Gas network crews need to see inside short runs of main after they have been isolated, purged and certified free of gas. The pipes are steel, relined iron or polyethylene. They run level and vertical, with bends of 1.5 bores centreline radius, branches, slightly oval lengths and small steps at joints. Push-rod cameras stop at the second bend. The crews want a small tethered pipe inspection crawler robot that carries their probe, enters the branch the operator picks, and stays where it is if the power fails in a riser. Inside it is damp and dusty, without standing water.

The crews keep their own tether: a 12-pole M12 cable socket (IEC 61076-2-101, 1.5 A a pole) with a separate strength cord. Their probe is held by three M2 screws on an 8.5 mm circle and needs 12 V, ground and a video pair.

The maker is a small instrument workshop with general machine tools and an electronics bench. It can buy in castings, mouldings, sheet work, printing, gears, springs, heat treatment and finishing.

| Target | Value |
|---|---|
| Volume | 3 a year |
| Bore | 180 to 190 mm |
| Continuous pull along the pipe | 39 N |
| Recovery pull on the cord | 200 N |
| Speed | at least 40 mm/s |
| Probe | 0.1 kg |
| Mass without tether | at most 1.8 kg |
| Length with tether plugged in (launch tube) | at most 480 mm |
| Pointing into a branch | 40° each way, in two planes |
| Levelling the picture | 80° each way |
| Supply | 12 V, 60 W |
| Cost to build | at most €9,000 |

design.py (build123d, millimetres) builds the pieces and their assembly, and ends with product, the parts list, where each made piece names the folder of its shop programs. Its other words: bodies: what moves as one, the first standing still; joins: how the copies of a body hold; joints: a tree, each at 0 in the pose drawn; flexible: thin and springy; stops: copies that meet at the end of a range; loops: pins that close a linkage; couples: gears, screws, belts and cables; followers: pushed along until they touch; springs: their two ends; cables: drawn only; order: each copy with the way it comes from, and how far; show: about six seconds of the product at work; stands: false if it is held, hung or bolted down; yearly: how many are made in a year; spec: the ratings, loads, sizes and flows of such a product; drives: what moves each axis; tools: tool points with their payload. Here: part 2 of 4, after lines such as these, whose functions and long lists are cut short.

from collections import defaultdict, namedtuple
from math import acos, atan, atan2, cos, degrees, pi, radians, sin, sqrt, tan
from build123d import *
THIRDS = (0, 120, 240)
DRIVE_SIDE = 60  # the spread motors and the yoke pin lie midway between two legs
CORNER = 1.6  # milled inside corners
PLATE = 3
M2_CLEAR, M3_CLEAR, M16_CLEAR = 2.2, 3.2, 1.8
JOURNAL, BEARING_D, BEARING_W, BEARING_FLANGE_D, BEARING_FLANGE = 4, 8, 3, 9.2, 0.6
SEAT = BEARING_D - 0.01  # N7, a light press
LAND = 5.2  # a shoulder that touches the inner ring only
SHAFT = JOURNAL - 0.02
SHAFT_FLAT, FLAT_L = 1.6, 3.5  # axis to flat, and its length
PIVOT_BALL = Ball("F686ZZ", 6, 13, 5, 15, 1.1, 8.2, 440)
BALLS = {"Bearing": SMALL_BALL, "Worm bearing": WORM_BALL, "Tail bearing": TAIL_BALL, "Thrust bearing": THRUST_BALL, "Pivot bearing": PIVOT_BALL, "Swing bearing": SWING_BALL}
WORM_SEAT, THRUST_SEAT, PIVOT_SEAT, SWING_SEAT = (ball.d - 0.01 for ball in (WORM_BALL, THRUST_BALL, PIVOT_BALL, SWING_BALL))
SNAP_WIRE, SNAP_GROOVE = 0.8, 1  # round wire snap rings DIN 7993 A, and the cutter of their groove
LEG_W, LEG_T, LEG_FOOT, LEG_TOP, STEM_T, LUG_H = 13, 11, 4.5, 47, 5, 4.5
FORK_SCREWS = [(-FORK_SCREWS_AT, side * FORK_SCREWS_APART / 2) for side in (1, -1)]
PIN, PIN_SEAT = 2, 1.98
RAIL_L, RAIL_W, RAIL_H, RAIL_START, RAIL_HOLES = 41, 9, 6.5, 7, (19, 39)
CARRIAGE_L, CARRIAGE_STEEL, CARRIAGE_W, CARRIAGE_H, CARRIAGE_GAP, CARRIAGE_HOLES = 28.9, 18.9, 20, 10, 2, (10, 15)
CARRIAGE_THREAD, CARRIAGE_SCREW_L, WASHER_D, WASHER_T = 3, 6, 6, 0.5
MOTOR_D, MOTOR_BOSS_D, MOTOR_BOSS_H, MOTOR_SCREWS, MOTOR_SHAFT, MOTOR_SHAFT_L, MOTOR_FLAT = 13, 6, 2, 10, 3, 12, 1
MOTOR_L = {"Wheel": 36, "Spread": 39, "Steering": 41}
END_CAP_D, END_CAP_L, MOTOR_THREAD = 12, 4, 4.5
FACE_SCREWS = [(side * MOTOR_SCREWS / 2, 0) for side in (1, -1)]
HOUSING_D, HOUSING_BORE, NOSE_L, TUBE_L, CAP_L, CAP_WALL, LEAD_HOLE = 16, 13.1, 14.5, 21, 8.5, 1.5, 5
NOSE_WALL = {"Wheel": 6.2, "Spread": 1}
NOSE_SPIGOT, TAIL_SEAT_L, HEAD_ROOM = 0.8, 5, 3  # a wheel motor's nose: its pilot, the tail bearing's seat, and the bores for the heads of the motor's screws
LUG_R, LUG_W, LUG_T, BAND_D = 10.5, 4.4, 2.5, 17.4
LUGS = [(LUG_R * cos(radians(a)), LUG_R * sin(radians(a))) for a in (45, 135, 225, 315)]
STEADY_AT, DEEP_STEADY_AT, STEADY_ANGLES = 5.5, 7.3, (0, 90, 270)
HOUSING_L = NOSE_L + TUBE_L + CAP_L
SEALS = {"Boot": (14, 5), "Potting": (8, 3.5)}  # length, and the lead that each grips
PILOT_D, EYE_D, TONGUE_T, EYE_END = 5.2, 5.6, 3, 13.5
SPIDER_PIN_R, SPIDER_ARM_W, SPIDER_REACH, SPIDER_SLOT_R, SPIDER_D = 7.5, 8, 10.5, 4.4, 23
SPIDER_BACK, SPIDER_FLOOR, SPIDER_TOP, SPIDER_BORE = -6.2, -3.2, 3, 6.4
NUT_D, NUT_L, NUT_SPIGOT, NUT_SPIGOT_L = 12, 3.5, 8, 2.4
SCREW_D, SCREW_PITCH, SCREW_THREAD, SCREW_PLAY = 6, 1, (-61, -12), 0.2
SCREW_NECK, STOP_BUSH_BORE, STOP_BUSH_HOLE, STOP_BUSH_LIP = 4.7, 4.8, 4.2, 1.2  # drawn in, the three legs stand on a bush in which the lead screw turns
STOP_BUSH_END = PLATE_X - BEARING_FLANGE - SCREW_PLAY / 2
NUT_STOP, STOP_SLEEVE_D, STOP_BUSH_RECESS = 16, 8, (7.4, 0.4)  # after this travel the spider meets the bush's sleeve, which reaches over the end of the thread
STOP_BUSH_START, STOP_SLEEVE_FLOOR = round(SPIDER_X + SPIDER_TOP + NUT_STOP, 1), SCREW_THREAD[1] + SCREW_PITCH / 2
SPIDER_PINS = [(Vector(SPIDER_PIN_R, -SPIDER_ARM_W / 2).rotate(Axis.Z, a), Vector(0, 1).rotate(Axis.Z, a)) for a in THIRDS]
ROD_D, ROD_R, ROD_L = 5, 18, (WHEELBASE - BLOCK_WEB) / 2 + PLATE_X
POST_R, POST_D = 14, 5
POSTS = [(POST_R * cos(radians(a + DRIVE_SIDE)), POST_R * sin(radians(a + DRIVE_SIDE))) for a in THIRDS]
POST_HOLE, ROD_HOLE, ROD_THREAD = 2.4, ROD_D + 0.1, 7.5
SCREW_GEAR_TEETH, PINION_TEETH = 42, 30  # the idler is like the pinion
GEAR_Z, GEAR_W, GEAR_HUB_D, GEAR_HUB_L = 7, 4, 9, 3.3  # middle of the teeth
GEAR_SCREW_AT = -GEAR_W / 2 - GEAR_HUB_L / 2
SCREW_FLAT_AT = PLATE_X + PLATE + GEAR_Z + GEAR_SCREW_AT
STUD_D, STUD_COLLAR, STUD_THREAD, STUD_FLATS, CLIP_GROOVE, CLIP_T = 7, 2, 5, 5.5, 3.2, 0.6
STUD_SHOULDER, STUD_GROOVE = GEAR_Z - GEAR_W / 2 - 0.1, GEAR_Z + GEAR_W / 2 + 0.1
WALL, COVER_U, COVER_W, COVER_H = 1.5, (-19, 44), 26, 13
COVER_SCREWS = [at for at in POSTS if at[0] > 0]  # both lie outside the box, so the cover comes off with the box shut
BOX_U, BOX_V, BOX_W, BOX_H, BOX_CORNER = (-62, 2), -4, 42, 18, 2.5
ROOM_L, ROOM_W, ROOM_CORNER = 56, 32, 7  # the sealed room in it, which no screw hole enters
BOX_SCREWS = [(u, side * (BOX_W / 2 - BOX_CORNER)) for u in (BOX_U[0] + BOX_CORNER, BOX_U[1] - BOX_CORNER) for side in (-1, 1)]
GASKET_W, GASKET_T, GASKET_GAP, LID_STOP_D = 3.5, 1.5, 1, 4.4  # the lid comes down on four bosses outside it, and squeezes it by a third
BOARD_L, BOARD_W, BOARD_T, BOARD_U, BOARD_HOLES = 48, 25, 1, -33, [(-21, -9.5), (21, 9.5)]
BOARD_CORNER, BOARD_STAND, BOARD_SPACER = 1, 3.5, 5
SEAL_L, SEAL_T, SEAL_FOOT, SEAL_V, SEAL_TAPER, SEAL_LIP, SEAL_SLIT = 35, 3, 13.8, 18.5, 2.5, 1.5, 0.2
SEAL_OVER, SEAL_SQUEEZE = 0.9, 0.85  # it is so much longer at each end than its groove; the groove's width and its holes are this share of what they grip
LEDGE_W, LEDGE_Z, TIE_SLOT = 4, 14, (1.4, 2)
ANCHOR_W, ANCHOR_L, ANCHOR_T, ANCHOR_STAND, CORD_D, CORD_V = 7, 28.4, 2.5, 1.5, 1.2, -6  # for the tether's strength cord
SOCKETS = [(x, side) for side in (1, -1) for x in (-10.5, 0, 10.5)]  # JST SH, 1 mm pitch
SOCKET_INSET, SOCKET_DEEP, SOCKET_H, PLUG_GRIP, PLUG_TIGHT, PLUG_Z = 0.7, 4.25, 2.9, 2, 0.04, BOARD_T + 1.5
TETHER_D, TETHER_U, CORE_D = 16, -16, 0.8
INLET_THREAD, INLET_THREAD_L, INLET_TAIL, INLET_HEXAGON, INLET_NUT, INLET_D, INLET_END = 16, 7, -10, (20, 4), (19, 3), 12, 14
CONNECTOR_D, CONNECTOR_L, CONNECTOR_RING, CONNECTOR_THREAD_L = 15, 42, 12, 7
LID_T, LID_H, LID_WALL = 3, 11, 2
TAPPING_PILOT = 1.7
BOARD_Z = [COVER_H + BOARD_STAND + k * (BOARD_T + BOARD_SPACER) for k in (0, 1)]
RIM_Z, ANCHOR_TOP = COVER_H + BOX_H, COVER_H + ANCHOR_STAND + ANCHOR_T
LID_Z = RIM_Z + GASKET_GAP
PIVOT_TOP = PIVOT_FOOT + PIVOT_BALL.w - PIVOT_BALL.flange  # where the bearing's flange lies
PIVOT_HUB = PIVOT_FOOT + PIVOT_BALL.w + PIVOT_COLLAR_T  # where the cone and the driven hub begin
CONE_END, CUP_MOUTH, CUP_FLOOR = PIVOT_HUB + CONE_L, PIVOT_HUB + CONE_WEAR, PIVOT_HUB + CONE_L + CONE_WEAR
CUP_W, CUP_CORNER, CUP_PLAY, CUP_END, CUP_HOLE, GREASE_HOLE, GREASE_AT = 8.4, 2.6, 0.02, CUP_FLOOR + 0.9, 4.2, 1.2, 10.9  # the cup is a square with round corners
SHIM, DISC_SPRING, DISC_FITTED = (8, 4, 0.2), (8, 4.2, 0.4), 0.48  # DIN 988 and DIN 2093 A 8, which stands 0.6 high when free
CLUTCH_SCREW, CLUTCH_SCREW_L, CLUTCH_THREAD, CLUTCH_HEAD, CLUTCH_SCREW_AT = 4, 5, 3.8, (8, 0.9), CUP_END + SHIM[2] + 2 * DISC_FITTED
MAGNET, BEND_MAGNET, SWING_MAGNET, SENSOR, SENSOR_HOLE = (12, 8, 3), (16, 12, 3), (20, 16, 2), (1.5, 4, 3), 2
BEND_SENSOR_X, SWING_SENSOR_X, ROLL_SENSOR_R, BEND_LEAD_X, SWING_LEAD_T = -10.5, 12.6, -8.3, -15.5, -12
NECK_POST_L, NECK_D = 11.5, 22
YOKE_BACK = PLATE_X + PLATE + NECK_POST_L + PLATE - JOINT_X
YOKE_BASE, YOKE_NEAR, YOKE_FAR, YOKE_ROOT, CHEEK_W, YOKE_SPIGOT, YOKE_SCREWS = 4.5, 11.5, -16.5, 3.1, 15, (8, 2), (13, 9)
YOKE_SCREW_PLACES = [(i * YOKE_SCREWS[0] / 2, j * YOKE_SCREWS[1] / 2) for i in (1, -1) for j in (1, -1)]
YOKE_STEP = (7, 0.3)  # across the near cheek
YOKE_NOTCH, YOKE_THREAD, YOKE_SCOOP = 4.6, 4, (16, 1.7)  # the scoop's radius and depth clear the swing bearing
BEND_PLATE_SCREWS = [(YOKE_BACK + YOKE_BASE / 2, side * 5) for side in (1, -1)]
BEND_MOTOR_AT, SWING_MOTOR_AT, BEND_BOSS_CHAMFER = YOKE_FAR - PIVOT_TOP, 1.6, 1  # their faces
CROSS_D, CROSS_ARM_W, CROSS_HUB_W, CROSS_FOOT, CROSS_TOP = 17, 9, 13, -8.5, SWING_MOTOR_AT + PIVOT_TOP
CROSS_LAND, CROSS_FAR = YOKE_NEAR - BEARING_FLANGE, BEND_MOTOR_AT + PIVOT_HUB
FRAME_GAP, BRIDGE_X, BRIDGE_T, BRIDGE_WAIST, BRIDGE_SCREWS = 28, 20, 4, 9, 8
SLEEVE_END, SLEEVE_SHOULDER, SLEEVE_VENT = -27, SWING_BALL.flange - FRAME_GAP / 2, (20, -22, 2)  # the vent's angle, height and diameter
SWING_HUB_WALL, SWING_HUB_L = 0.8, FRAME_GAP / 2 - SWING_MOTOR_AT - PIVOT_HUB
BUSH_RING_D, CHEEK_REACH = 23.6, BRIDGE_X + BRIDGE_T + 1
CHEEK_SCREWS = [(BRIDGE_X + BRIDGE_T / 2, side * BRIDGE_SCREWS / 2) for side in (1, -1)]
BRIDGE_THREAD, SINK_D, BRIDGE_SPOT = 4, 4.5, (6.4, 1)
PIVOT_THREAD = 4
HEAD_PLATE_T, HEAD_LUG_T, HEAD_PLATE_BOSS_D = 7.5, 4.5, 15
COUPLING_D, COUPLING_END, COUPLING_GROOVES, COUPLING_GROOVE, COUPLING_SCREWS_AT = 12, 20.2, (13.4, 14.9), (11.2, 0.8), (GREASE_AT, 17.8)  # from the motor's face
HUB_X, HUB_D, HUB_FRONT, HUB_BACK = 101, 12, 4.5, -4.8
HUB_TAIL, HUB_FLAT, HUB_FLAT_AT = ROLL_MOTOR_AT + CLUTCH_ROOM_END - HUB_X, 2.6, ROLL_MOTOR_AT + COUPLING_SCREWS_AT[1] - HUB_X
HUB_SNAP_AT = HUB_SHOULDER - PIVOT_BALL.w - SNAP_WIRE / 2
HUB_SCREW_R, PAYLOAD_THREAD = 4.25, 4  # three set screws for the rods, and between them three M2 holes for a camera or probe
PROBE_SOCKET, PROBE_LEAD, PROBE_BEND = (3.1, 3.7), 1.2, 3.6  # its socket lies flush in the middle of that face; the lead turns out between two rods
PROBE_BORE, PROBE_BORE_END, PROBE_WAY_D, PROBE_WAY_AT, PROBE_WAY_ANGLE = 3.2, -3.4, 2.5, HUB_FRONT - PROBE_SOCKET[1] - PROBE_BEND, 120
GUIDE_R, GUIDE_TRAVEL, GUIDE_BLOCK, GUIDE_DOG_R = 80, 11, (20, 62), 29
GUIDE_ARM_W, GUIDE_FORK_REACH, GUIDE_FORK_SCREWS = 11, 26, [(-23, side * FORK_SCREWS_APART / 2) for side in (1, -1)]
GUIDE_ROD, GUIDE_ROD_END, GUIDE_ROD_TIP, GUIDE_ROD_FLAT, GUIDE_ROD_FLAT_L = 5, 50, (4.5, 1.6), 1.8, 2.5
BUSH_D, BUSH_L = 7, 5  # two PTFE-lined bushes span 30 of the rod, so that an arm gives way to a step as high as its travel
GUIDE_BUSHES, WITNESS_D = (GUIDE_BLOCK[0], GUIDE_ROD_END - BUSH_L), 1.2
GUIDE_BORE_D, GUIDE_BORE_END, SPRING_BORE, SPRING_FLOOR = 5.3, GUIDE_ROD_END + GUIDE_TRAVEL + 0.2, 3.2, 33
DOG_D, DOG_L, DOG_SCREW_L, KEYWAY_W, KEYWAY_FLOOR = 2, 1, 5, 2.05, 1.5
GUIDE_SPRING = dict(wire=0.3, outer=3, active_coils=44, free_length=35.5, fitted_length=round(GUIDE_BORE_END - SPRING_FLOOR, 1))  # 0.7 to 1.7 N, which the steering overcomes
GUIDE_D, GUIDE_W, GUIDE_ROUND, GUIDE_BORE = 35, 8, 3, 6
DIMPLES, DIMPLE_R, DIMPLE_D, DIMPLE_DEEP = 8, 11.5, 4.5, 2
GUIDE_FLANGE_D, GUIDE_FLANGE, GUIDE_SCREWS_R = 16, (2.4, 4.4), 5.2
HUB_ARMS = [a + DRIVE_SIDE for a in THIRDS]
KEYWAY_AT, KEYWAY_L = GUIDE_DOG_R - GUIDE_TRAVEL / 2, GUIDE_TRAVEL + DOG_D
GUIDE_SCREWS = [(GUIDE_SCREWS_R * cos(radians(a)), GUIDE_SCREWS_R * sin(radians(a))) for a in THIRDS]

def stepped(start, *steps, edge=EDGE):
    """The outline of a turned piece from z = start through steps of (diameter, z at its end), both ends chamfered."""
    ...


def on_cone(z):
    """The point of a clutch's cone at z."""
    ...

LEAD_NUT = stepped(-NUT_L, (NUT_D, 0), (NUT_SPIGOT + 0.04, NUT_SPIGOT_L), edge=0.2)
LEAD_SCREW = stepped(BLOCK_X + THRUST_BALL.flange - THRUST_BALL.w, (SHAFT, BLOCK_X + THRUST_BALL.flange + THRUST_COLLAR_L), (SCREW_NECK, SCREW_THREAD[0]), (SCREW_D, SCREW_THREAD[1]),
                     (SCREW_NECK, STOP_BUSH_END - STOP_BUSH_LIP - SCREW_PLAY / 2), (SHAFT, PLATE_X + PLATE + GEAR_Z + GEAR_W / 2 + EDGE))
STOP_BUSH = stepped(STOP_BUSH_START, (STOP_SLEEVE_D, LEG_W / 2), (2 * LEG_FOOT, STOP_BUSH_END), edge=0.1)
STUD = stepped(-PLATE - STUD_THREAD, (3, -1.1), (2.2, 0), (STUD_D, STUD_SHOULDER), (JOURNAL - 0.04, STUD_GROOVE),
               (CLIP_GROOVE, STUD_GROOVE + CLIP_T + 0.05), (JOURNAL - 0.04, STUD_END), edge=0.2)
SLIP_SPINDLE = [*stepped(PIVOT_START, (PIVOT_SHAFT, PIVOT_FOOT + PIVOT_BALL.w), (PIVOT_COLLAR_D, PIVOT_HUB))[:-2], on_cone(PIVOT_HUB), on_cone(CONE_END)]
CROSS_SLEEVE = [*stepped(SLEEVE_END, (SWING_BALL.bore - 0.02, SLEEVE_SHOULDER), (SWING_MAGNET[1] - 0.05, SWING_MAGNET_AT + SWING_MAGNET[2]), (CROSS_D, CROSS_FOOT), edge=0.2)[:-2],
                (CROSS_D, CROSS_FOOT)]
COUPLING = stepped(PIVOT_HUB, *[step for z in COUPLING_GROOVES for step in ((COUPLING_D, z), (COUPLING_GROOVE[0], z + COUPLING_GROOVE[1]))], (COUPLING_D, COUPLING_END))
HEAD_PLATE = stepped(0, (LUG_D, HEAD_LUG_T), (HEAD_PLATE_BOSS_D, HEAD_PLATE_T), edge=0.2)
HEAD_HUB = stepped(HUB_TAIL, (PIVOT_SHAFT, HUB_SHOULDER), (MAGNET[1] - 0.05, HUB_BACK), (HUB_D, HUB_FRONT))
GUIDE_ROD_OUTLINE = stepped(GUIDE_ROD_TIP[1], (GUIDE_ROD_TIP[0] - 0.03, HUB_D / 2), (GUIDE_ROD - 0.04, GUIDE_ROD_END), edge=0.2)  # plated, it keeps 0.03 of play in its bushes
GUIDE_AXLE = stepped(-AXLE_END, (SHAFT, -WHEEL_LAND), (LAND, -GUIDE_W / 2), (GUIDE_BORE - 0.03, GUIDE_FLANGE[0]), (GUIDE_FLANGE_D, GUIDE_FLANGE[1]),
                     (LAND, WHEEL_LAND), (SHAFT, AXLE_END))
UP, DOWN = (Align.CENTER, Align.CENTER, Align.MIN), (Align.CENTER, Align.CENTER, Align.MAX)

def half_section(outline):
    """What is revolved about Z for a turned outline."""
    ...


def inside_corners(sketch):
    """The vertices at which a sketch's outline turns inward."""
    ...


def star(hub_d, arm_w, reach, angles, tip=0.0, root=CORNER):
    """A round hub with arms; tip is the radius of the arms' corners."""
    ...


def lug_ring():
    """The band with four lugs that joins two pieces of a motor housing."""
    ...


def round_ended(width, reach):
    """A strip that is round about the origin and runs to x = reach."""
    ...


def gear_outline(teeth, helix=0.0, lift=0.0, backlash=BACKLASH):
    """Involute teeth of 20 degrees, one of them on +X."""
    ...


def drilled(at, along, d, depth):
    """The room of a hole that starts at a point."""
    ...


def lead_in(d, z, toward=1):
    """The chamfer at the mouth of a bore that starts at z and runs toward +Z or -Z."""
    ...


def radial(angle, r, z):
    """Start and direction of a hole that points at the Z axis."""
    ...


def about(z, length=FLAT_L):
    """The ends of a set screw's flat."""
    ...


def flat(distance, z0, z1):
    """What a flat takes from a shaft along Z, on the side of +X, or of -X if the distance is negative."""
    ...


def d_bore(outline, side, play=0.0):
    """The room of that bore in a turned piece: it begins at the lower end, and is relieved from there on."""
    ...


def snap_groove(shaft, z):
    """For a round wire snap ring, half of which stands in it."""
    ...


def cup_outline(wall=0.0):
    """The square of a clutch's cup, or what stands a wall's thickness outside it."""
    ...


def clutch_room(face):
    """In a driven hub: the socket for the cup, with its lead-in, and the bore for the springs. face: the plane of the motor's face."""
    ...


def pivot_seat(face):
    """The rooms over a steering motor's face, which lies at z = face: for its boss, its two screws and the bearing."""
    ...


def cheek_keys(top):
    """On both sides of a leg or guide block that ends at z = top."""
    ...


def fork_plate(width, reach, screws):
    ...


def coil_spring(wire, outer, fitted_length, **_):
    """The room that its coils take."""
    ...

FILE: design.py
def make_stop_bush():
    """The legs' inner stop and the spider's outer one. It floats between the lead screw's shoulder and the flange of the bearing in the end plate, clear of the inner ring."""
    with BuildPart() as bush:
        revolve(half_section(STOP_BUSH), Axis.Z)
        Hole(STOP_BUSH_HOLE / 2, STOP_BUSH_END)
        for d, floor in ((SPIDER_BORE, STOP_SLEEVE_FLOOR), (STOP_BUSH_BORE, STOP_BUSH_END - STOP_BUSH_LIP)):
            add(drilled((0, 0, STOP_BUSH_START), (0, 0, 1), d, floor - STOP_BUSH_START), mode=Mode.SUBTRACT)
        with Locations((0, 0, STOP_SLEEVE_FLOOR)):  # the drill's point of 118 degrees leads the screw's neck in
            Cone(SPIDER_BORE / 2, 0, SPIDER_BORE / 2 / tan(radians(118 / 2)), align=UP, mode=Mode.SUBTRACT)
        add([lead_in(SPIDER_BORE, STOP_BUSH_START), drilled((0, 0, STOP_BUSH_END), (0, 0, -1), *STOP_BUSH_RECESS)], mode=Mode.SUBTRACT)
    return bush.part


def make_lead_screw():
    """M6, along the leg's x."""
    with BuildPart() as screw:
        revolve(half_section(LEAD_SCREW), Axis.Z)
        add(flat(SHAFT_FLAT, *about(SCREW_FLAT_AT)), mode=Mode.SUBTRACT)
    return screw.part


def make_lead_nut():
    with BuildPart() as nut:
        revolve(half_section(LEAD_NUT), Axis.Z)
        Hole(SCREW_D / 2)
    return nut.part


def make_spider():
    with BuildPart() as spider:
        with Locations((0, 0, SPIDER_BACK)):
            Cylinder(SPIDER_D / 2, SPIDER_FLOOR - SPIDER_BACK, align=UP)
        with BuildSketch(Plane.XY.offset(SPIDER_FLOOR)):
            add(star(SPIDER_ARM_W, SPIDER_ARM_W, SPIDER_REACH, THIRDS))
            with PolarLocations(SPIDER_SLOT_R + 5, 3):
                RectangleRounded(10, TONGUE_T + 0.1, 1.3, mode=Mode.SUBTRACT)
        extrude(amount=SPIDER_TOP - SPIDER_FLOOR)
        Hole(SPIDER_BORE / 2)
        add([drilled((0, 0, SPIDER_BACK), (0, 0, 1), NUT_SPIGOT, NUT_SPIGOT_L + 0.1), lead_in(NUT_SPIGOT, SPIDER_BACK)], mode=Mode.SUBTRACT)
        add([drilled(at, along, PIN_SEAT, SPIDER_ARM_W) for at, along in SPIDER_PINS], mode=Mode.SUBTRACT)
    return spider.part


def spur_gear(teeth, bore, hub):
    with BuildPart() as gear:
        extrude(gear_outline(teeth), GEAR_W / 2, dir=(0, 0, 1), both=True)
        if hub:
            with Locations((0, 0, -GEAR_W / 2)):
                Cylinder(hub / 2, GEAR_HUB_L, align=DOWN)
            add(drilled(*radial(0, hub / 2, GEAR_SCREW_AT), 2, hub / 2), mode=Mode.SUBTRACT)
        Hole(bore / 2)
        add(lead_in(bore, -GEAR_W / 2 - (GEAR_HUB_L if hub else 0)), mode=Mode.SUBTRACT)
    return gear.part


def make_screw_gear():
    return spur_gear(SCREW_GEAR_TEETH, JOURNAL, GEAR_HUB_D)


def make_idler():
    return spur_gear(PINION_TEETH, JOURNAL, 0)


def make_pinion():
    return spur_gear(PINION_TEETH, MOTOR_SHAFT, GEAR_HUB_D)


def make_idler_stud():
    """It also screws the end plate to the near tie rod."""
    with BuildPart() as stud:
        revolve(half_section(STUD), Axis.Z)
        add([flat(side * STUD_FLATS / 2, STUD_COLLAR, STUD_SHOULDER) for side in (1, -1)], mode=Mode.SUBTRACT)
    return stud.part


# ---------------------------------------------------------------- rear cover, boards and tether; X is u, and Z points astern from the end plate


def span(ends):
    """Middle and length."""
    return (ends[0] + ends[1]) / 2, ends[1] - ends[0]


def box_outline():
    at, length = span(BOX_U)
    with BuildSketch() as outline:
        with Locations((at, 0)):
            RectangleRounded(length, BOX_W, BOX_CORNER)
    return outline.sketch


def room_outline(wall=0.0):
    with BuildSketch() as outline:
        with Locations((span(BOX_U)[0], 0)):
            RectangleRounded(ROOM_L + 2 * wall, ROOM_W + 2 * wall, ROOM_CORNER + wall)
    return outline.sketch


def seal_outline(over=0.0):
    """X is u from the boards' middle, and Y is the height over the end plate."""
    foot = SEAL_L / 2 + over
    top = foot + (RIM_Z - SEAL_FOOT) * tan(radians(SEAL_TAPER))
    with BuildSketch() as outline:
        Polygon((-foot, SEAL_FOOT), (foot, SEAL_FOOT), (top, RIM_Z), (-top, RIM_Z), align=None)
    return outline.sketch


def board_box():
    """The part of the gear cover that holds the boards, about its own middle line"""
    with BuildPart() as box:
        with BuildSketch(Plane.XY.offset(COVER_H - WALL)):
            add(box_outline())
        extrude(amount=BOX_H + WALL)
        with BuildSketch(Plane.XY.offset(COVER_H)):
            add(room_outline())
        extrude(amount=BOX_H, mode=Mode.SUBTRACT)
        with BuildSketch(*[Plane.XZ.offset(side * SEAL_V) for side in (1, -1)]):  # grooves for the lead seals
            with Locations((BOARD_U, 0)):
                add(seal_outline())
        extrude(amount=SEAL_SQUEEZE * SEAL_T / 2, both=True, mode=Mode.SUBTRACT)
        with Locations((BOARD_U, 0, SEAL_FOOT + SEAL_LIP)):  # windows for the plugs, open to the rim
            Box(SEAL_L - 2 * SEAL_LIP, BOX_W, BOX_H, align=UP, mode=Mode.SUBTRACT)
        with BuildSketch(Plane.XY.offset(LEDGE_Z)):  # ledges to which the leads are laced; the lacing cord is left out
            with Locations(*[(BOARD_U, side * (BOX_W + LEDGE_W) / 2) for side in (1, -1)]):
                Rectangle(SEAL_L, LEDGE_W)
            with Locations(*[(BOARD_U + u + i * 3, side * (BOX_W + LEDGE_W - 0.6) / 2) for u, side in SOCKETS for i in (1, -1)]):
                Rectangle(*TIE_SLOT, mode=Mode.SUBTRACT)
        extrude(amount=-WALL)
        with Locations(*[(u, v, LID_Z) for u, v in BOX_SCREWS]):
            Cylinder(LID_STOP_D / 2, GASKET_GAP, align=DOWN)
            Cylinder(TAPPING_PILOT / 2, 8, align=DOWN, mode=Mode.SUBTRACT)
        with Locations(*[(BOARD_U + u, v, BOARD_Z[0]) for u, v in BOARD_HOLES]):  # these bosses go on under the floor, so that their pilots stay blind
            Cylinder(POST_D / 2, 2 * BOARD_STAND, align=DOWN)
            Cylinder(TAPPING_PILOT / 2, 2 * BOARD_STAND - WALL, align=DOWN, mode=Mode.SUBTRACT)
    return box.part


def make_gear_cover():
    cover_at, cover_l = span(COVER_U)
    with BuildPart() as cover:
        with BuildSketch():
            with Locations((cover_at, 0)):
                RectangleRounded(cover_l, COVER_W, 1)
        extrude(amount=COVER_H)
        with Locations((cover_at, 0, 0)):
            Box(cover_l - 2 * WALL, COVER_W - 2 * WALL, COVER_H - WALL, align=UP, mode=Mode.SUBTRACT)
        with Locations((COVER_U[1], 0, 0)):
            Box(24, COVER_W, 2.5, align=UP, mode=Mode.SUBTRACT)  # the gap over the motor's tab
        with PolarLocations(ROD_R, 2, 120, 240):
            Box(7, 7, 2.5, align=UP, mode=Mode.SUBTRACT)  # over the tie rods' screws
        with Locations(*COVER_SCREWS):
            Cylinder(POST_D / 2, COVER_H + ANCHOR_STAND, align=UP)
            Cylinder(POST_HOLE / 2, COVER_H + ANCHOR_STAND, align=UP, mode=Mode.SUBTRACT)
        with Locations((0, BOX_V)):
            add(board_box())
    return cover.part


def make_lid_gasket():
    """Closed-cell foam under the lid. It lies on the box's rim and on both lead seals, inside the lid's screws"""
    with BuildPart() as gasket:
        with BuildSketch():
            add(room_outline(GASKET_W))
            add(room_outline(), mode=Mode.SUBTRACT)
        extrude(amount=GASKET_T)
    return gasket.part


def lead_seal(side):
    """As cut, before it is squeezed: a hole for each lead of its side, and a slit from each to the top"""
    with BuildPart() as seal:
        with BuildSketch():
            add(seal_outline(SEAL_OVER))
            for name, ((board, n), *_) in LEADS.items():
                if SOCKETS[n][1] == side:
                    with Locations((SOCKETS[n][0], BOARD_Z[board] + PLUG_Z)):
                        Circle(SEAL_SQUEEZE * OUTLETS[name][1] / 2, mode=Mode.SUBTRACT)
                        Rectangle(SEAL_SLIT, BOX_H, align=(Align.CENTER, Align.MIN), mode=Mode.SUBTRACT)
        extrude(amount=SEAL_T)
    return seal.part


def make_upper_lead_seal():
    return lead_seal(1)


def make_lower_lead_seal():
    return lead_seal(-1)


def make_cord_anchor():
    """The tether's strength cord is hitched round it, and its two screws take the pull into the end plate"""
    with BuildPart() as anchor:
        with BuildSketch():
            with Locations((COVER_SCREWS[0][0], 0)):
                RectangleRounded(ANCHOR_W, ANCHOR_L, 2)
        extrude(amount=ANCHOR_T)
        with Locations(*COVER_SCREWS):
            Hole(M2_CLEAR / 2)
    return anchor.part


def make_box_lid():
    """Its hood carries the tether's connector, and has room for a loop of the cores"""
    with BuildPart() as lid:
        extrude(box_outline(), LID_T)
        extrude(room_outline(LID_WALL), LID_H)
        extrude(room_outline(), LID_H - LID_T, mode=Mode.SUBTRACT)
        with Locations((TETHER_U, 0)):
            Hole(INLET_THREAD / 2 + 0.1)
        with Locations(*BOX_SCREWS):
            Hole(POST_HOLE / 2)
    return lid.part


def make_driver_board():
    """Six H-bridge channels with current sensing on an RS-485 bus, for the wheels; varnished"""
    with BuildPart() as board:
        with BuildSketch():
            RectangleRounded(BOARD_L, BOARD_W, BOARD_CORNER)
            with Locations(*BOARD_HOLES):
                Circle(POST_HOLE / 2, mode=Mode.SUBTRACT)
        extrude(amount=BOARD_T)
    return board.part


def make_steering_board():
    """The same outline, with five channels for the spread and steering motors, and the probe's supply and video pair"""
    return make_driver_board()


# ---------------------------------------------------------------- steering joint


def make_neck():
    """It stands on three posts over the front gears."""
    with BuildPart() as neck:
        with BuildSketch(Plane.XY.offset(NECK_POST_L)):
            add(star(NECK_D, POST_D + 0.6, POST_R + POST_D / 2 + 0.3, [a + DRIVE_SIDE for a in THIRDS], tip=POST_D / 2 + 0.3, root=2.6))
        extrude(amount=PLATE)
        with Locations(*POSTS):
            Cylinder(POST_D / 2, NECK_POST_L, align=UP)
        Hole(YOKE_SPIGOT[0] / 2)
        add(lead_in(YOKE_SPIGOT[0], NECK_POST_L + PLATE, -1), mode=Mode.SUBTRACT)
        with Locations(*POSTS, *YOKE_SCREW_PLACES):
            Hole(M2_CLEAR / 2)
    return neck.part


def make_yoke():
    """X runs along the pipe and Z along the pin. The bend motor's plate is its far cheek."""
    with BuildPart() as yoke:
        with BuildSketch(Plane.XY.offset(YOKE_FAR)):
            add(round_ended(CHEEK_W, YOKE_BACK))
        extrude(amount=YOKE_NEAR + PLATE - YOKE_FAR)
        with BuildSketch(Plane.XZ):
            with Locations((YOKE_BACK + YOKE_BASE + 20, YOKE_NEAR - 20)):
                RectangleRounded(40, 40, YOKE_ROOT)
            with Locations((YOKE_BACK + YOKE_BASE + YOKE_SCOOP[0] - YOKE_SCOOP[1], 0)):
                Circle(YOKE_SCOOP[0])
            with Locations((0, YOKE_NEAR + 10)):
                Rectangle(60, 20, mode=Mode.SUBTRACT)
            with Locations((YOKE_BACK, YOKE_NEAR + PLATE)):
                Rectangle(2 * YOKE_STEP[0], 2 * YOKE_STEP[1])
        extrude(amount=CHEEK_W, both=True, mode=Mode.SUBTRACT)
        with BuildSketch(Plane.YZ.offset(YOKE_BACK)):  # over one of the neck's screws
            with Locations((0, -POST_R - 5)):
                SlotCenterToCenter(10, YOKE_NOTCH, rotation=90)
        extrude(amount=YOKE_BASE, mode=Mode.SUBTRACT)
        add(drilled((YOKE_BACK, 0, 0), (-1, 0, 0), YOKE_SPIGOT[0] - 0.05, YOKE_SPIGOT[1]))
        add([drilled((0, 0, YOKE_NEAR), (0, 0, 1), SEAT, PLATE), lead_in(SEAT, YOKE_NEAR)], mode=Mode.SUBTRACT)
        add([drilled((YOKE_BACK, v, u), (1, 0, 0), 2, YOKE_BASE) for u, v in YOKE_SCREW_PLACES], mode=Mode.SUBTRACT)
        add([drilled((*at, YOKE_FAR), (0, 0, 1), 2, YOKE_THREAD) for at in BEND_PLATE_SCREWS], mode=Mode.SUBTRACT)
    return yoke.part


def make_bend_motor_plate():
    """Z from the motor's face. Its boss holds the far bearing of the bend axis."""
    with BuildPart() as plate:
        Cylinder(CHEEK_W / 2, PIVOT_TOP - PLATE, align=UP)
        chamfer(plate.edges().group_by(Axis.Z)[0], BEND_BOSS_CHAMFER)
        with BuildSketch(Plane.XY.offset(PIVOT_TOP - PLATE)):
            add(round_ended(CHEEK_W, YOKE_BACK + 0.3))
        extrude(amount=PLATE)
        add(pivot_seat(0), mode=Mode.SUBTRACT)
        with Locations(*BEND_PLATE_SCREWS):
            Hole(M2_CLEAR / 2)
        with Locations((BEND_LEAD_X, 0)):
            Hole(SENSOR_HOLE / 2)
    return plate.part


def make_slip_spindle():
    """The pivot pin on a steering motor's shaft, which ends in the clutch's cone. Z from the motor's face"""
    with BuildPart() as spindle:
        revolve(half_section(SLIP_SPINDLE), Axis.Z)
        add([d_bore(SLIP_SPINDLE, 1), drilled((0, 0, CONE_END), (0, 0, -1), CLUTCH_SCREW, CLUTCH_THREAD)], mode=Mode.SUBTRACT)
    return spindle.part


def make_clutch_cup():
    """It slips on the spindle's cone, and drives the hub by its square. Z from the motor's face"""
    with BuildPart() as cup:
        with BuildSketch(Plane.XY.offset(CUP_MOUTH)):
            add(cup_outline(-CUP_PLAY / 2))
        extrude(amount=CUP_END - CUP_MOUTH)
        revolve(half_section([on_cone(CUP_MOUTH), on_cone(CUP_FLOOR)]), Axis.Z, mode=Mode.SUBTRACT)
        add([drilled((0, 0, 0), (0, 0, 1), CUP_HOLE, CUP_END), drilled(*radial(0, CUP_W / 2, GREASE_AT), GREASE_HOLE, CUP_W / 2)], mode=Mode.SUBTRACT)
    return cup.part


def cross_outline(far, near):
    with BuildSketch() as outline:
        Circle(CROSS_D / 2)
        Rectangle(CROSS_ARM_W, near, align=(Align.CENTER, Align.MIN))
        Rectangle(CROSS_HUB_W, -far, align=(Align.CENTER, Align.MAX))
        fillet(inside_corners(outline.sketch_local), 2.6)
    return outline.sketch

def make_cross():
    """The swing motor stands in its sleeve, along Z. Along Y it has the pivot screw at its plus end and the bend's clutch at its minus end"""
    vent_angle, vent_at, vent_d = SLEEVE_VENT
    with BuildPart() as cross:
        revolve(Rot(0, 0, 90) * half_section(CROSS_SLEEVE), Axis.Z)
        with BuildSketch(Plane.XY.offset(CROSS_FOOT)):
            add(cross_outline(CROSS_FAR + BEND_MAGNET[2], CROSS_LAND - 0.5))
        extrude(amount=CROSS_TOP - CROSS_FOOT)
        add([drilled((0, CROSS_LAND, 0), (0, -1, 0), LAND, 0.5), drilled((0, CROSS_FAR, 0), (0, 1, 0), BEND_MAGNET[1] - 0.05, BEND_MAGNET[2])])
        add([drilled((0, 0, SLEEVE_END), (0, 0, 1), HOUSING_BORE, SWING_MOTOR_AT - SLEEVE_END), lead_in(HOUSING_BORE, SLEEVE_END)], mode=Mode.SUBTRACT)
        add(pivot_seat(SWING_MOTOR_AT), mode=Mode.SUBTRACT)
        add(clutch_room(Plane.ZX.offset(BEND_MOTOR_AT)), mode=Mode.SUBTRACT)
        add(drilled((0, 0, 0), (0, 1, 0), 3, CROSS_LAND), mode=Mode.SUBTRACT)
        add(drilled(*radial(vent_angle, CROSS_D / 2, vent_at), vent_d, CROSS_D / 2), mode=Mode.SUBTRACT)
    return cross.part


def make_drive_cheek():
    """Its hub takes the swing's clutch, whose screw is reached from outside."""
    with BuildPart() as cheek:
        extrude(round_ended(CHEEK_W, CHEEK_REACH), PLATE)
        extrude(cup_outline(SWING_HUB_WALL), -SWING_HUB_L)
        add(clutch_room(Plane.XY.offset(-SWING_HUB_L - PIVOT_HUB)), mode=Mode.SUBTRACT)
        with Locations(*[(*at, PLATE) for at in CHEEK_SCREWS]):
            CounterSinkHole(M2_CLEAR / 2, SINK_D / 2, counter_sink_angle=90)
    return cheek.part


def make_bush_cheek():
    """Its ring holds the thin bearing that runs on the cross's sleeve."""
    with BuildPart() as cheek:
        with BuildSketch() as outline:
            add(round_ended(CHEEK_W, CHEEK_REACH))
            Circle(BUSH_RING_D / 2)
            fillet(inside_corners(outline.sketch_local), 3)
        extrude(amount=PLATE)
        Hole(SWING_SEAT / 2)
        add(lead_in(SWING_SEAT, 0), mode=Mode.SUBTRACT)
        with Locations(*[(*at, PLATE) for at in CHEEK_SCREWS]):
            CounterSinkHole(M2_CLEAR / 2, SINK_D / 2, counter_sink_angle=90)
    return cheek.part


def make_frame_bridge():
    """X is across the cheeks' width. The waist and the two sunk screws let it swing past the yoke's motor."""
    ear = LUGS[0][0]
    with BuildPart() as bridge:
        with BuildSketch() as outline:
            Rectangle(BRIDGE_WAIST, FRAME_GAP)
            with GridLocations(1, 2 * ear, 1, 2):
                SlotCenterToCenter(2 * ear, 6)
            with GridLocations(1, FRAME_GAP / 2 + ear, 1, 2):
                Rectangle(CHEEK_W, FRAME_GAP / 2 - ear)
            fillet(inside_corners(outline.sketch_local), CORNER)
        extrude(amount=BRIDGE_T)
        with Locations(*[at for at in LUGS if at[0] > 0]):
            Hole(M2_CLEAR / 2)
        with Locations(*[Pos(*at, BRIDGE_SPOT[1]) * Rot(180, 0, 0) for at in LUGS if at[0] < 0]):
            Cylinder(BRIDGE_SPOT[0] / 2, BRIDGE_SPOT[1], align=UP, mode=Mode.SUBTRACT)
            CounterSinkHole(M2_CLEAR / 2, SINK_D / 2, counter_sink_angle=90)
        with Locations((0, -SWING_LEAD_T)):
            Hole(SENSOR_HOLE / 2)
        add([drilled((u, side * FRAME_GAP / 2, BRIDGE_T / 2), (0, -side, 0), 2, BRIDGE_THREAD) for _, u in CHEEK_SCREWS for side in (1, -1)], mode=Mode.SUBTRACT)
    return bridge.part


# ---------------------------------------------------------------- head
def make_coupling():
    """Z from the motor's face. It holds the roll's clutch. One screw sets it on the hub's tail; the other plugs the hole through which the clutch is greased."""
    with BuildPart() as coupling:
        revolve(half_section(COUPLING), Axis.Z)
        add([clutch_room(Plane.XY), drilled((0, 0, 0), (0, 0, 1), PIVOT_BALL.bore, COUPLING_END), lead_in(PIVOT_BALL.bore, COUPLING_END, -1)], mode=Mode.SUBTRACT)
        add([drilled(*radial(0, COUPLING_D / 2, z), 2.5, COUPLING_D / 2) for z in COUPLING_SCREWS_AT], mode=Mode.SUBTRACT)
    return coupling.part


def make_head_plate():
    """The hub's tail centres it on the coupling before its screws are tightened."""
    with BuildPart() as plate:
        revolve(half_section(HEAD_PLATE), Axis.Z)
        extrude(lug_ring(), HEAD_PLATE_T, mode=Mode.INTERSECT)
        Hole(PIVOT_SEAT / 2)
        add(lead_in(PIVOT_SEAT, 0), mode=Mode.SUBTRACT)
        with Locations(*LUGS):
            Hole(M2_CLEAR / 2)
    return plate.part


def make_head_hub():
    with BuildPart() as hub:
        revolve(half_section(HEAD_HUB), Axis.Z)
        add([snap_groove(PIVOT_BALL.bore, HUB_SNAP_AT), flat(HUB_FLAT, *about(HUB_FLAT_AT))], mode=Mode.SUBTRACT)
        add(drilled(*radial(PROBE_WAY_ANGLE, HUB_D / 2, PROBE_WAY_AT), PROBE_WAY_D, HUB_D / 2), mode=Mode.SUBTRACT)
        add([drilled(*radial(a, HUB_D / 2, 0), GUIDE_ROD_TIP[0], HUB_D / 2) for a in HUB_ARMS], mode=Mode.SUBTRACT)
        with Locations((0, 0, HUB_FRONT)):
            Hole(PROBE_BORE / 2, HUB_FRONT - PROBE_BORE_END)
            with PolarLocations(HUB_SCREW_R, 3, DRIVE_SIDE):
                Hole(1, HUB_FRONT)
            with PolarLocations(HUB_SCREW_R, 3):
                Hole(1, PAYLOAD_THREAD)
    return hub.part


def make_guide_rod():
    """Z from the head's axis. The flat on its tip clocks it in the hub; the block's dog screw runs in the keyway and stops at its ends."""
    with BuildPart() as rod:
        revolve(half_section(GUIDE_ROD_OUTLINE), Axis.Z)
        add([flat(GUIDE_ROD_FLAT, *about(HUB_SCREW_R, GUIDE_ROD_FLAT_L)), drilled((0, 0, SPRING_FLOOR), (0, 0, 1), SPRING_BORE, GUIDE_ROD_END)], mode=Mode.SUBTRACT)
        with BuildSketch(Plane.YZ.offset(-KEYWAY_FLOOR)):
            with Locations((0, KEYWAY_AT)):
                SlotOverall(KEYWAY_L, KEYWAY_W, rotation=90)
        extrude(amount=-GUIDE_ROD, mode=Mode.SUBTRACT)
    return rod.part


def make_guide_block():
    """Three small holes show that the inner bush is home."""
    inner, outer = GUIDE_BLOCK
    with BuildPart() as block:
        with Locations((0, 0, inner)):
            Box(GUIDE_ARM_W, LEG_T, outer - inner, align=UP)
        add(cheek_keys(outer))
        add([drilled((0, 0, inner), (0, 0, 1), GUIDE_BORE_D, GUIDE_BORE_END - inner), drilled((0, 0, inner), (0, 0, 1), BUSH_D, GUIDE_ROD_END - inner), lead_in(BUSH_D, inner)], mode=Mode.SUBTRACT)
        add(drilled(*radial(180, GUIDE_ARM_W / 2, GUIDE_DOG_R), 3, GUIDE_ARM_W / 2), mode=Mode.SUBTRACT)
        add([drilled(*radial(a, GUIDE_ARM_W / 2, inner + BUSH_L / 2), WITNESS_D, GUIDE_ARM_W / 2) for a in (90, 180, 270)], mode=Mode.SUBTRACT)
        add([drilled((x, LEG_T / 2, GUIDE_R + r), (0, -1, 0), 2, LEG_T) for r, x in GUIDE_FORK_SCREWS], mode=Mode.SUBTRACT)
    return block.part


def make_guide_fork():
    return fork_plate(GUIDE_ARM_W, GUIDE_FORK_REACH, GUIDE_FORK_SCREWS)


def make_guide_spring():
    return coil_spring(**GUIDE_SPRING)


def make_guide_axle():
    with BuildPart() as axle:
        revolve(half_section(GUIDE_AXLE), Axis.Z)
        with Locations(*[(*at, GUIDE_FLANGE[1]) for at in GUIDE_SCREWS]):
            CounterSinkHole(M2_CLEAR / 2, SINK_D / 2, counter_sink_angle=90)
    return axle.part


def make_guide_wheel():
    with BuildPart() as wheel:
        Cylinder(GUIDE_D / 2, GUIDE_W)
        fillet(wheel.edges().filter_by(GeomType.CIRCLE), GUIDE_ROUND)
        with Locations((0, 0, GUIDE_W / 2)):
            CounterBoreHole(GUIDE_BORE / 2, GUIDE_FLANGE_D / 2 + 0.1, GUIDE_W / 2 - GUIDE_FLANGE[0])
            with PolarLocations(DIMPLE_R, DIMPLES):
                Hole(DIMPLE_D / 2, DIMPLE_DEEP)
        with Locations(*GUIDE_SCREWS):
            Hole(1)
    return wheel.part


# ---------------------------------------------------------------- bought parts
HEADS = {"ISO4762": {1.6: (3, 1.6, 1.5), 2: (3.8, 2, 1.5), 3: (5.5, 3, 2.5)}, "ISO7045": {1.6: (3.2, 1.3, 0), 2: (4, 1.6, 0)}, "ISO7380": {3: (5.7, 1.65, 2)},
         "ISO10642": {2: (4.48, 1.24, 1.3)}, "ISO4026": {1.6: (0, 0, 0.7), 2: (0, 0, 0.9), 2.5: (0, 0, 1.3), 3: (0, 0, 1.5)}, "TAPPING": {2.2: (4.2, 1.8, 0)},
         "JCIS10-70": {1.6: (2.8, 0.8, 0)}}


def screw(standard, d, length):
    head, high, key = HEADS[standard][d]
    top = 0 if standard in ("ISO10642", "ISO4026") else high
    with BuildPart() as body:
        Cylinder(d / 2, length, align=DOWN)
        chamfer(body.edges().group_by(Axis.Z)[0], 0.12 * d)
        if standard == "ISO10642":
            Cone(d / 2, head / 2, high, align=DOWN)
        elif head:
            Cylinder(head / 2, high, align=UP)
            fillet(body.edges().group_by(Axis.Z)[-1], high * (0.1 if standard == "ISO4762" else 0.6))
        with BuildSketch(Plane.XY.offset(top)):
            if key:
                RegularPolygon(key / 2, 6, major_radius=False)
            else:
                Rectangle(0.55 * head, 0.14 * head)
                Rectangle(0.14 * head, 0.55 * head)
        extrude(amount=-0.4 * d, mode=Mode.SUBTRACT)
    return body.part


def dowel(length):
    with BuildPart() as pin:
        revolve(half_section(stepped(0, (PIN, length), edge=0.2)), Axis.Z)
    return pin.part


def sleeve(outline, bore):
    with BuildPart() as ring:
        revolve(half_section(outline), Axis.Z)
        Hole(bore / 2)
    return ring.part


def outer_ring(ball):
    """z = 0 is the underside of the flange, if it has one. Balls, cage and shields are left out"""
    flange = [(ball.flange_d, 0)] if ball.flange else []
    return sleeve(stepped(-ball.flange, *flange, (ball.d, ball.w - ball.flange), edge=0.15), ball.inner + 0.1)


def inner_ring(ball):
    return sleeve(stepped(-ball.flange, (ball.inner, ball.w - ball.flange), edge=0.1), ball.bore)


def plain_ring(outside, bore, height):
    """A magnet, washer, sleeve or spacer."""
    return sleeve(stepped(0, (outside, height), edge=0.1), bore)


def split_sleeve(outside, bore, length, gap):
    """A wrapped bush."""
    with BuildPart() as ring:
        add(sleeve(stepped(0, (outside, length), edge=0.2), bore))
        with Locations((0, -outside / 2, 0)):
            Box(gap, outside, length, align=UP, mode=Mode.SUBTRACT)
    return ring.part


def snap_ring(shaft):
    with BuildPart() as ring:
        Torus(shaft / 2, SNAP_WIRE / 2, major_angle=330)
    return ring.part


def make_disc_spring():
    """As fitted. It stands on its inner edge."""
    outside, bore, thick = DISC_SPRING
    with BuildPart() as spring:
        with BuildSketch(Plane.XZ):
            Polygon((bore / 2, 0), (outside / 2, DISC_FITTED - thick), (outside / 2, DISC_FITTED), (bore / 2, thick), align=None)
        revolve(axis=Axis.Z)
    return spring.part


def make_clutch_screw():
    with BuildPart() as body:
        revolve(half_section(stepped(-CLUTCH_SCREW_L, (CLUTCH_SCREW, 0), CLUTCH_HEAD)), Axis.Z)
        with BuildSketch(Plane.XY.offset(CLUTCH_HEAD[1])):
            RegularPolygon(1, 6, major_radius=False)
        extrude(amount=-2, mode=Mode.SUBTRACT)
    return body.part


def make_probe_socket():
    """Its mouth lies on z = 0; the rib in it is the key."""
    d, length = PROBE_SOCKET
    with BuildPart() as body:
        Cylinder(d / 2, length, align=DOWN)
        with BuildSketch():
            Circle(d / 2 - 0.4)
            with Locations((d / 2, 0)):
                Rectangle(1.4, 0.6, mode=Mode.SUBTRACT)
        extrude(amount=-length / 2, mode=Mode.SUBTRACT)
    return body.part


def make_hall_sensor():
    """It stands on z = 0, and looks along X."""
    with BuildPart() as sensor:
        Box(*SENSOR, align=UP)
    return sensor.part


def make_dog_screw():
    """ISO 4028; it stands proud of its block."""
    with BuildPart() as body:
        add(screw("ISO4026", 3, DOG_SCREW_L - DOG_L))
        add(drilled((0, 0, -DOG_SCREW_L), (0, 0, 1), DOG_D, DOG_L))
    return body.part


def make_e_clip():
    with BuildPart() as clip:
        with BuildSketch():
            Circle(3.5)
            Circle(CLIP_GROOVE / 2, mode=Mode.SUBTRACT)
            Polygon((0, -1.35), (4, -1.6), (4, 1.6), (0, 1.35), align=None, mode=Mode.SUBTRACT)
        extrude(amount=CLIP_T)
    return clip.part


def rail_section(play):
    w, waist = RAIL_W / 2 + play, 3.7 + play
    with BuildSketch(Plane.YZ) as section:
        side = [(w, -play), (w, 2.9), (waist, 3.8), (waist, 4.4), (w, 5.2), (w, RAIL_H + play)]
        Polygon(*side, *[(-y, z) for y, z in side[::-1]], align=None)
    return section.sketch


def make_rail():
    with BuildPart() as rail:
        extrude(rail_section(0), RAIL_L, dir=(1, 0, 0))
        with Locations(*[(r - RAIL_START, 0, RAIL_H) for r in RAIL_HOLES]):
            CounterBoreHole(1.75, 3, 3.5)
    return rail.part


def make_carriage():
    with BuildPart() as carriage:
        with Locations((0, 0, CARRIAGE_GAP)):
            Box(CARRIAGE_STEEL, CARRIAGE_W, CARRIAGE_H - CARRIAGE_GAP, align=UP)
            chamfer(carriage.edges().filter_by(Axis.X), 0.3)
            Box(CARRIAGE_L - 2, CARRIAGE_W - 0.8, CARRIAGE_H - CARRIAGE_GAP - 0.5, align=UP)  # end caps
            Box(CARRIAGE_L, CARRIAGE_W - 1.6, CARRIAGE_H - CARRIAGE_GAP - 0.9, align=UP)  # seals
        extrude(rail_section(0.04), CARRIAGE_L, both=True, mode=Mode.SUBTRACT)
        with Locations((0, 0, CARRIAGE_H)):
            with GridLocations(*CARRIAGE_HOLES, 2, 2):
                Cylinder(1.5, CARRIAGE_THREAD, align=DOWN, mode=Mode.SUBTRACT)
    return carriage.part


def make_carriage_screw():
    """Button head with a captive washer, which keeps its tip off the floor of the carriage's thread; z = 0 is the washer's underside."""
    with BuildPart() as body:
        add(Pos(0, 0, WASHER_T) * screw("ISO7380", 3, CARRIAGE_SCREW_L))
        Cylinder(WASHER_D / 2, WASHER_T, align=UP)
    return body.part


def planetary_motor(length):
    """Gearhead, motor and end cap, which a small sunk screw holds."""
    with BuildPart() as motor:
        revolve(half_section(stepped(-length, (END_CAP_D, END_CAP_L - length), (MOTOR_D - 0.2, 23 - length), (MOTOR_D, 0), (MOTOR_BOSS_D, MOTOR_BOSS_H), edge=0.2)), Axis.Z)
        add([drilled((0, 0, -4), (0, 0, 1), MOTOR_SHAFT + 0.04, 10), drilled(*radial(-55, END_CAP_D / 2, END_CAP_L / 2 - length), 1.6, 0.6)], mode=Mode.SUBTRACT)
        with Locations(*FACE_SCREWS):
            Cylinder(0.8, MOTOR_THREAD, align=DOWN, mode=Mode.SUBTRACT)
    return motor.part


def motor_shaft(length):
    with BuildPart() as shaft:
        revolve(half_section(stepped(-4, (MOTOR_SHAFT - 0.02, length), edge=0.2)), Axis.Z)
        add(flat(MOTOR_FLAT, MOTOR_BOSS_H, length), mode=Mode.SUBTRACT)
    return shaft.part


def make_pivot_screw():
    with BuildPart() as pivot:
        revolve(half_section(stepped(-PIVOT_THREAD, (3, 0), (SHAFT, BEARING_W + 0.05), (7.4, BEARING_W + 1.3))), Axis.Z)
        with BuildSketch(Plane.XY.offset(BEARING_W + 1.3)):
            RegularPolygon(1, 6, major_radius=False)
        extrude(amount=-2, mode=Mode.SUBTRACT)
    return pivot.part


def pillar(length, stud):
    with BuildPart() as post:
        with BuildSketch():
            RegularPolygon(2, 6, major_radius=False, rotation=30)
        extrude(amount=length)
        Cylinder(1, stud, align=DOWN)
        add(drilled((0, 0, length), (0, 0, -1), 2, 5), mode=Mode.SUBTRACT)
    return post.part


def boot(length, lead):
    """It shrinks from the cap's end down to the lead."""
    with BuildPart() as cone:
        with BuildSketch(Plane.XZ):
            with BuildLine():
                Polyline((lead / 2 + 0.5, length), (lead / 2, length), (lead / 2, 0), (HOUSING_D / 2 - 0.4, 0))
                Spline((HOUSING_D / 2 - 0.4, 0), (5.4, 3), (3.7, 6.5), (lead / 2 + 0.5, length))
            make_face()
        revolve(axis=Axis.Z)
    return cone.part


def socket(ways):
    """JST SH, side entry: it lies on z = 0 with its mouth toward +X at x = 0."""
    with BuildPart() as body:
        Box(SOCKET_DEEP, ways + 2, SOCKET_H, align=(Align.MAX, Align.CENTER, Align.MIN))
        with Locations((0, 0, 0.5)):
            Box(3, ways + 1, 2, align=(Align.MAX, Align.CENTER, Align.MIN), mode=Mode.SUBTRACT)
    return body.part


def plug(ways):
    with BuildPart() as body:
        with Locations((0, 0, 0.5)):
            Box(3, ways + 1 + PLUG_TIGHT, 2, align=(Align.MAX, Align.CENTER, Align.MIN))
        with Locations((0, 0, 0.1)):
            Box(PLUG_GRIP, ways + 2, SOCKET_H - 0.1, align=(Align.MIN, Align.CENTER, Align.MIN))
    return body.part


def hexagon(across_flats):
    with BuildSketch() as outline:
        RegularPolygon(across_flats / 2, 6, major_radius=False)
    return outline.sketch


def make_tether_inlet():
    """Its pins, and the O-ring under its hexagon, are left out"""
    with BuildPart() as inlet:
        revolve(half_section(stepped(INLET_TAIL, (INLET_D, -INLET_THREAD_L), (INLET_THREAD, 0), (INLET_D, INLET_END))), Axis.Z)
        extrude(hexagon(INLET_HEXAGON[0]), INLET_HEXAGON[1])
    return inlet.part


def hexagon_nut(d, across_flats, height):
    with BuildPart() as nut:
        extrude(hexagon(across_flats), height)
        Hole(d / 2)
    return nut.part


def make_tether_connector():
    """A screw ring, and the body that is moulded on the tether."""
    with BuildPart() as body:
        revolve(half_section(stepped(0, (CONNECTOR_D, CONNECTOR_RING), (INLET_D, CONNECTOR_RING + 1), (CONNECTOR_D, CONNECTOR_L))), Axis.Z)
        Cylinder(INLET_D / 2, CONNECTOR_THREAD_L, align=UP, mode=Mode.SUBTRACT)
    return body.part


# ---------------------------------------------------------------- where everything stands, what moves as one, and the order of assembly
X, T, R = Vector(1, 0, 0), Vector(0, 1, 0), Vector(0, 0, 1)
PLACES, BODIES = defaultdict(list), defaultdict(list, spine=[])
JOINS, JOINTS, STOPS, LOOPS, COUPLES, FOLLOWERS, SPRINGS, DRIVES, ORDER = ([] for _ in range(9))
SCREWS, OUTLETS = {}, {}


class Station:
    """Coordinates (x, t, r) somewhere on the robot. sense = -1 turns x round, for the rear."""

    def __init__(self, location, sense=1):
        self.location, self.sense = location, sense

    def at(self, x=0, t=0, r=0):
        return (self.location * Pos(self.sense * x, t, r)).position

    def way(self, v):
        return self.at(*v) - self.at()

    def place(self, point=(0, 0, 0), z=R, x=None):
        x = x or (X if abs(z.X) < 0.9 else R)
        return Plane(self.at(*point), self.way(x), self.way(z)).location

    def turned(self, angle):
        return Station(self.location * Rot(angle, 0, 0), self.sense)


def polar(x, angle, r):
    """A point of a station, at an angle from R toward -T."""
    return X * x + R.rotate(Axis.X, angle) * r


def put(piece, body, place):
    """One more copy of a piece; gives its name."""
    PLACES[piece].append(place)
    BODIES[body].append(name := f"{piece}-{len(PLACES[piece])}")
    return name


def fit(steps, piece, body, station, point=(0, 0, 0), z=R, x=None, way=None, travel=30):
    """A copy, and the step that brings it in from the side of way (its own z, if none is given)."""
    name = put(piece, body, station.place(point, z, x))
    steps.append({"put": [name], "from": station.way(way or z), "travel": travel})
    return name


def fasten(steps, standard, d, length, body, station, points, z):
    """Screws whose heads bear at the points, driven in one step; those in metal get low-strength thread locker."""
    piece = {"ISO4762": "Cap screw", "ISO7045": "Pan screw", "ISO7380": "Button screw", "ISO10642": "Sunk screw", "ISO4026": "Set screw", "TAPPING": "Tapping screw",
             "JCIS10-70": "Precision screw"}[standard]
    SCREWS[piece := f"{piece} M{d}x{length}"] = standard, d, length
    names = [put(piece, body, station.place(point, z)) for point in points]
    steps.append({"put": names, "from": station.way(z), "travel": length + 8})
    return names


def set_screw(steps, d, length, hub, body, station, point, z, flat_at):
    """A set screw, with thread locker in its hub, whose tip bears flat_at from a point on its shaft's axis."""
    name = fasten(steps, "ISO4026", d, length, body, station, [Vector(point) + z * (flat_at + length)], z)[0]
    JOINS.append([name, hub, "glue"])
    return name


def group(name):
    ORDER.append({"group": name, "steps": []})
    return ORDER[-1]["steps"]


def bring(steps, name, station, way, travel):
    steps.append({"put": ["@" + name], "from": station.way(way), "travel": travel})


def bearing(steps, housing, fixed, turning, station, point, z, kind="Bearing"):
    """Pressed into its housing along z until the flange lies at the point; without a housing, its outer ring is left to slide. Gives the inner ring."""
    rings = [put(f"{kind} {ring} ring", body, station.place(point, z)) for ring, body in (("outer", fixed), ("inner", turning))]
    steps.append({"put": rings, "from": station.way(-z), "travel": 2 * BALLS[kind].w})
    if housing:
        JOINS.append([rings[0], housing, "press"])
    return rings[1]


def retain(shaft, *rings):
    """Medium-strength retaining compound between a journal and its inner rings, or a hub and its cup, which lets them be drawn off again."""
    JOINS.extend([ring, shaft, "glue"] for ring in rings)


def joint(name, kind, on, station, point, axis, **more):
    JOINTS.append({"name": name, "type": kind, "on": on, "moves": name, "at": station.at(*point), "axis": station.way(axis), **more})


def steady_screws(steps, standard, body, housing, at, angles=STEADY_ANGLES):
    """They bear on the gearhead."""
    for way in (X.rotate(Axis.Z, angle) for angle in angles):
        fasten(steps, standard, 1.6, 2, body, housing, [way * (MOTOR_D / 2 + 2) - R * at], way)


def motor_unit(axis, kind, body, rotor, housing, flat_way, seal):
    """The closed housing with the motor of an axis, built aside. The housing's z is the shaft, from the nose's face."""
    steps, (length, lead), face, wheel = group(f"{axis} motor"), SEALS[seal], -NOSE_WALL[kind], kind == "Wheel"
    OUTLETS[axis] = body, lead, housing.at(r=face - MOTOR_L[kind]), housing.way(-R), HOUSING_L + length + face - MOTOR_L[kind]
    fit(steps, "Wheel motor nose" if wheel else "Motor nose", body, housing)
    unit = [put(f"{kind} motor", body, housing.place((0, 0, face), x=T if wheel else X)), put(f"{kind} motor shaft", rotor, housing.place((0, 0, face), x=flat_way))]
    steps.append({"put": unit, "from": housing.way(-R), "travel": 30})
    if wheel:
        fasten(steps, "JCIS10-70", 1.6, 4, body, housing, [(v, u, -TAIL_SEAT_L) for u, v in FACE_SCREWS], R)
        steady_screws(steps, "ISO7045", body, housing, DEEP_STEADY_AT, STEADY_ANGLES[1:])
    else:
        steady_screws(steps, "ISO4026", body, housing, STEADY_AT)
    fit(steps, "Motor tube", body, housing, (0, 0, -NOSE_L - TUBE_L), way=-R)
    fasten(steps, "ISO4762", 2, 6, body, housing, [(*at, LUG_T - NOSE_L) for at in LUGS], R)  # their ends stand out between the tube's lugs
    cap = fit(steps, "Motor cap", body, housing, (0, 0, -NOSE_L - TUBE_L), -R)
    fasten(steps, "ISO4762", 2, 6, body, housing, [(*at, -NOSE_L - TUBE_L - LUG_T) for at in LUGS], -R)
    JOINS.append([fit(steps, seal, body, housing, (0, 0, -HOUSING_L), -R), cap, "glue"])  # shrunk or formed on the lead, and drawn as it ends up
    return unit


def aside_of(steps, name):
    """A group that is built before the one with these steps."""
    aside = group(name)
    ORDER.insert(next(k for k, g in enumerate(ORDER) if g["steps"] is steps), ORDER.pop())
    return aside


def fork_cheek(steps, name, piece, body, wheel, leg, axle_r, side, screws=FORK_SCREWS, length=8):
    """A cheek with its bearing, slid over the axle onto the leg's key and screwed down; gives the cheek and the bearing's inner ring."""
    aside = aside_of(steps, name)
    point = (0, side * LEG_T / 2, axle_r)
    cheek = fit(aside, piece, body, leg, point, T * side, R)
    ring = bearing(aside, cheek, body, wheel, leg, point, T * side)
    bring(steps, name, leg, T * side, 25)
    fasten(steps, "ISO7045", 2, length, body, leg, [(x, side * (LEG_T / 2 + PLATE), axle_r + r) for r, x in screws], T * side)
    return cheek, ring
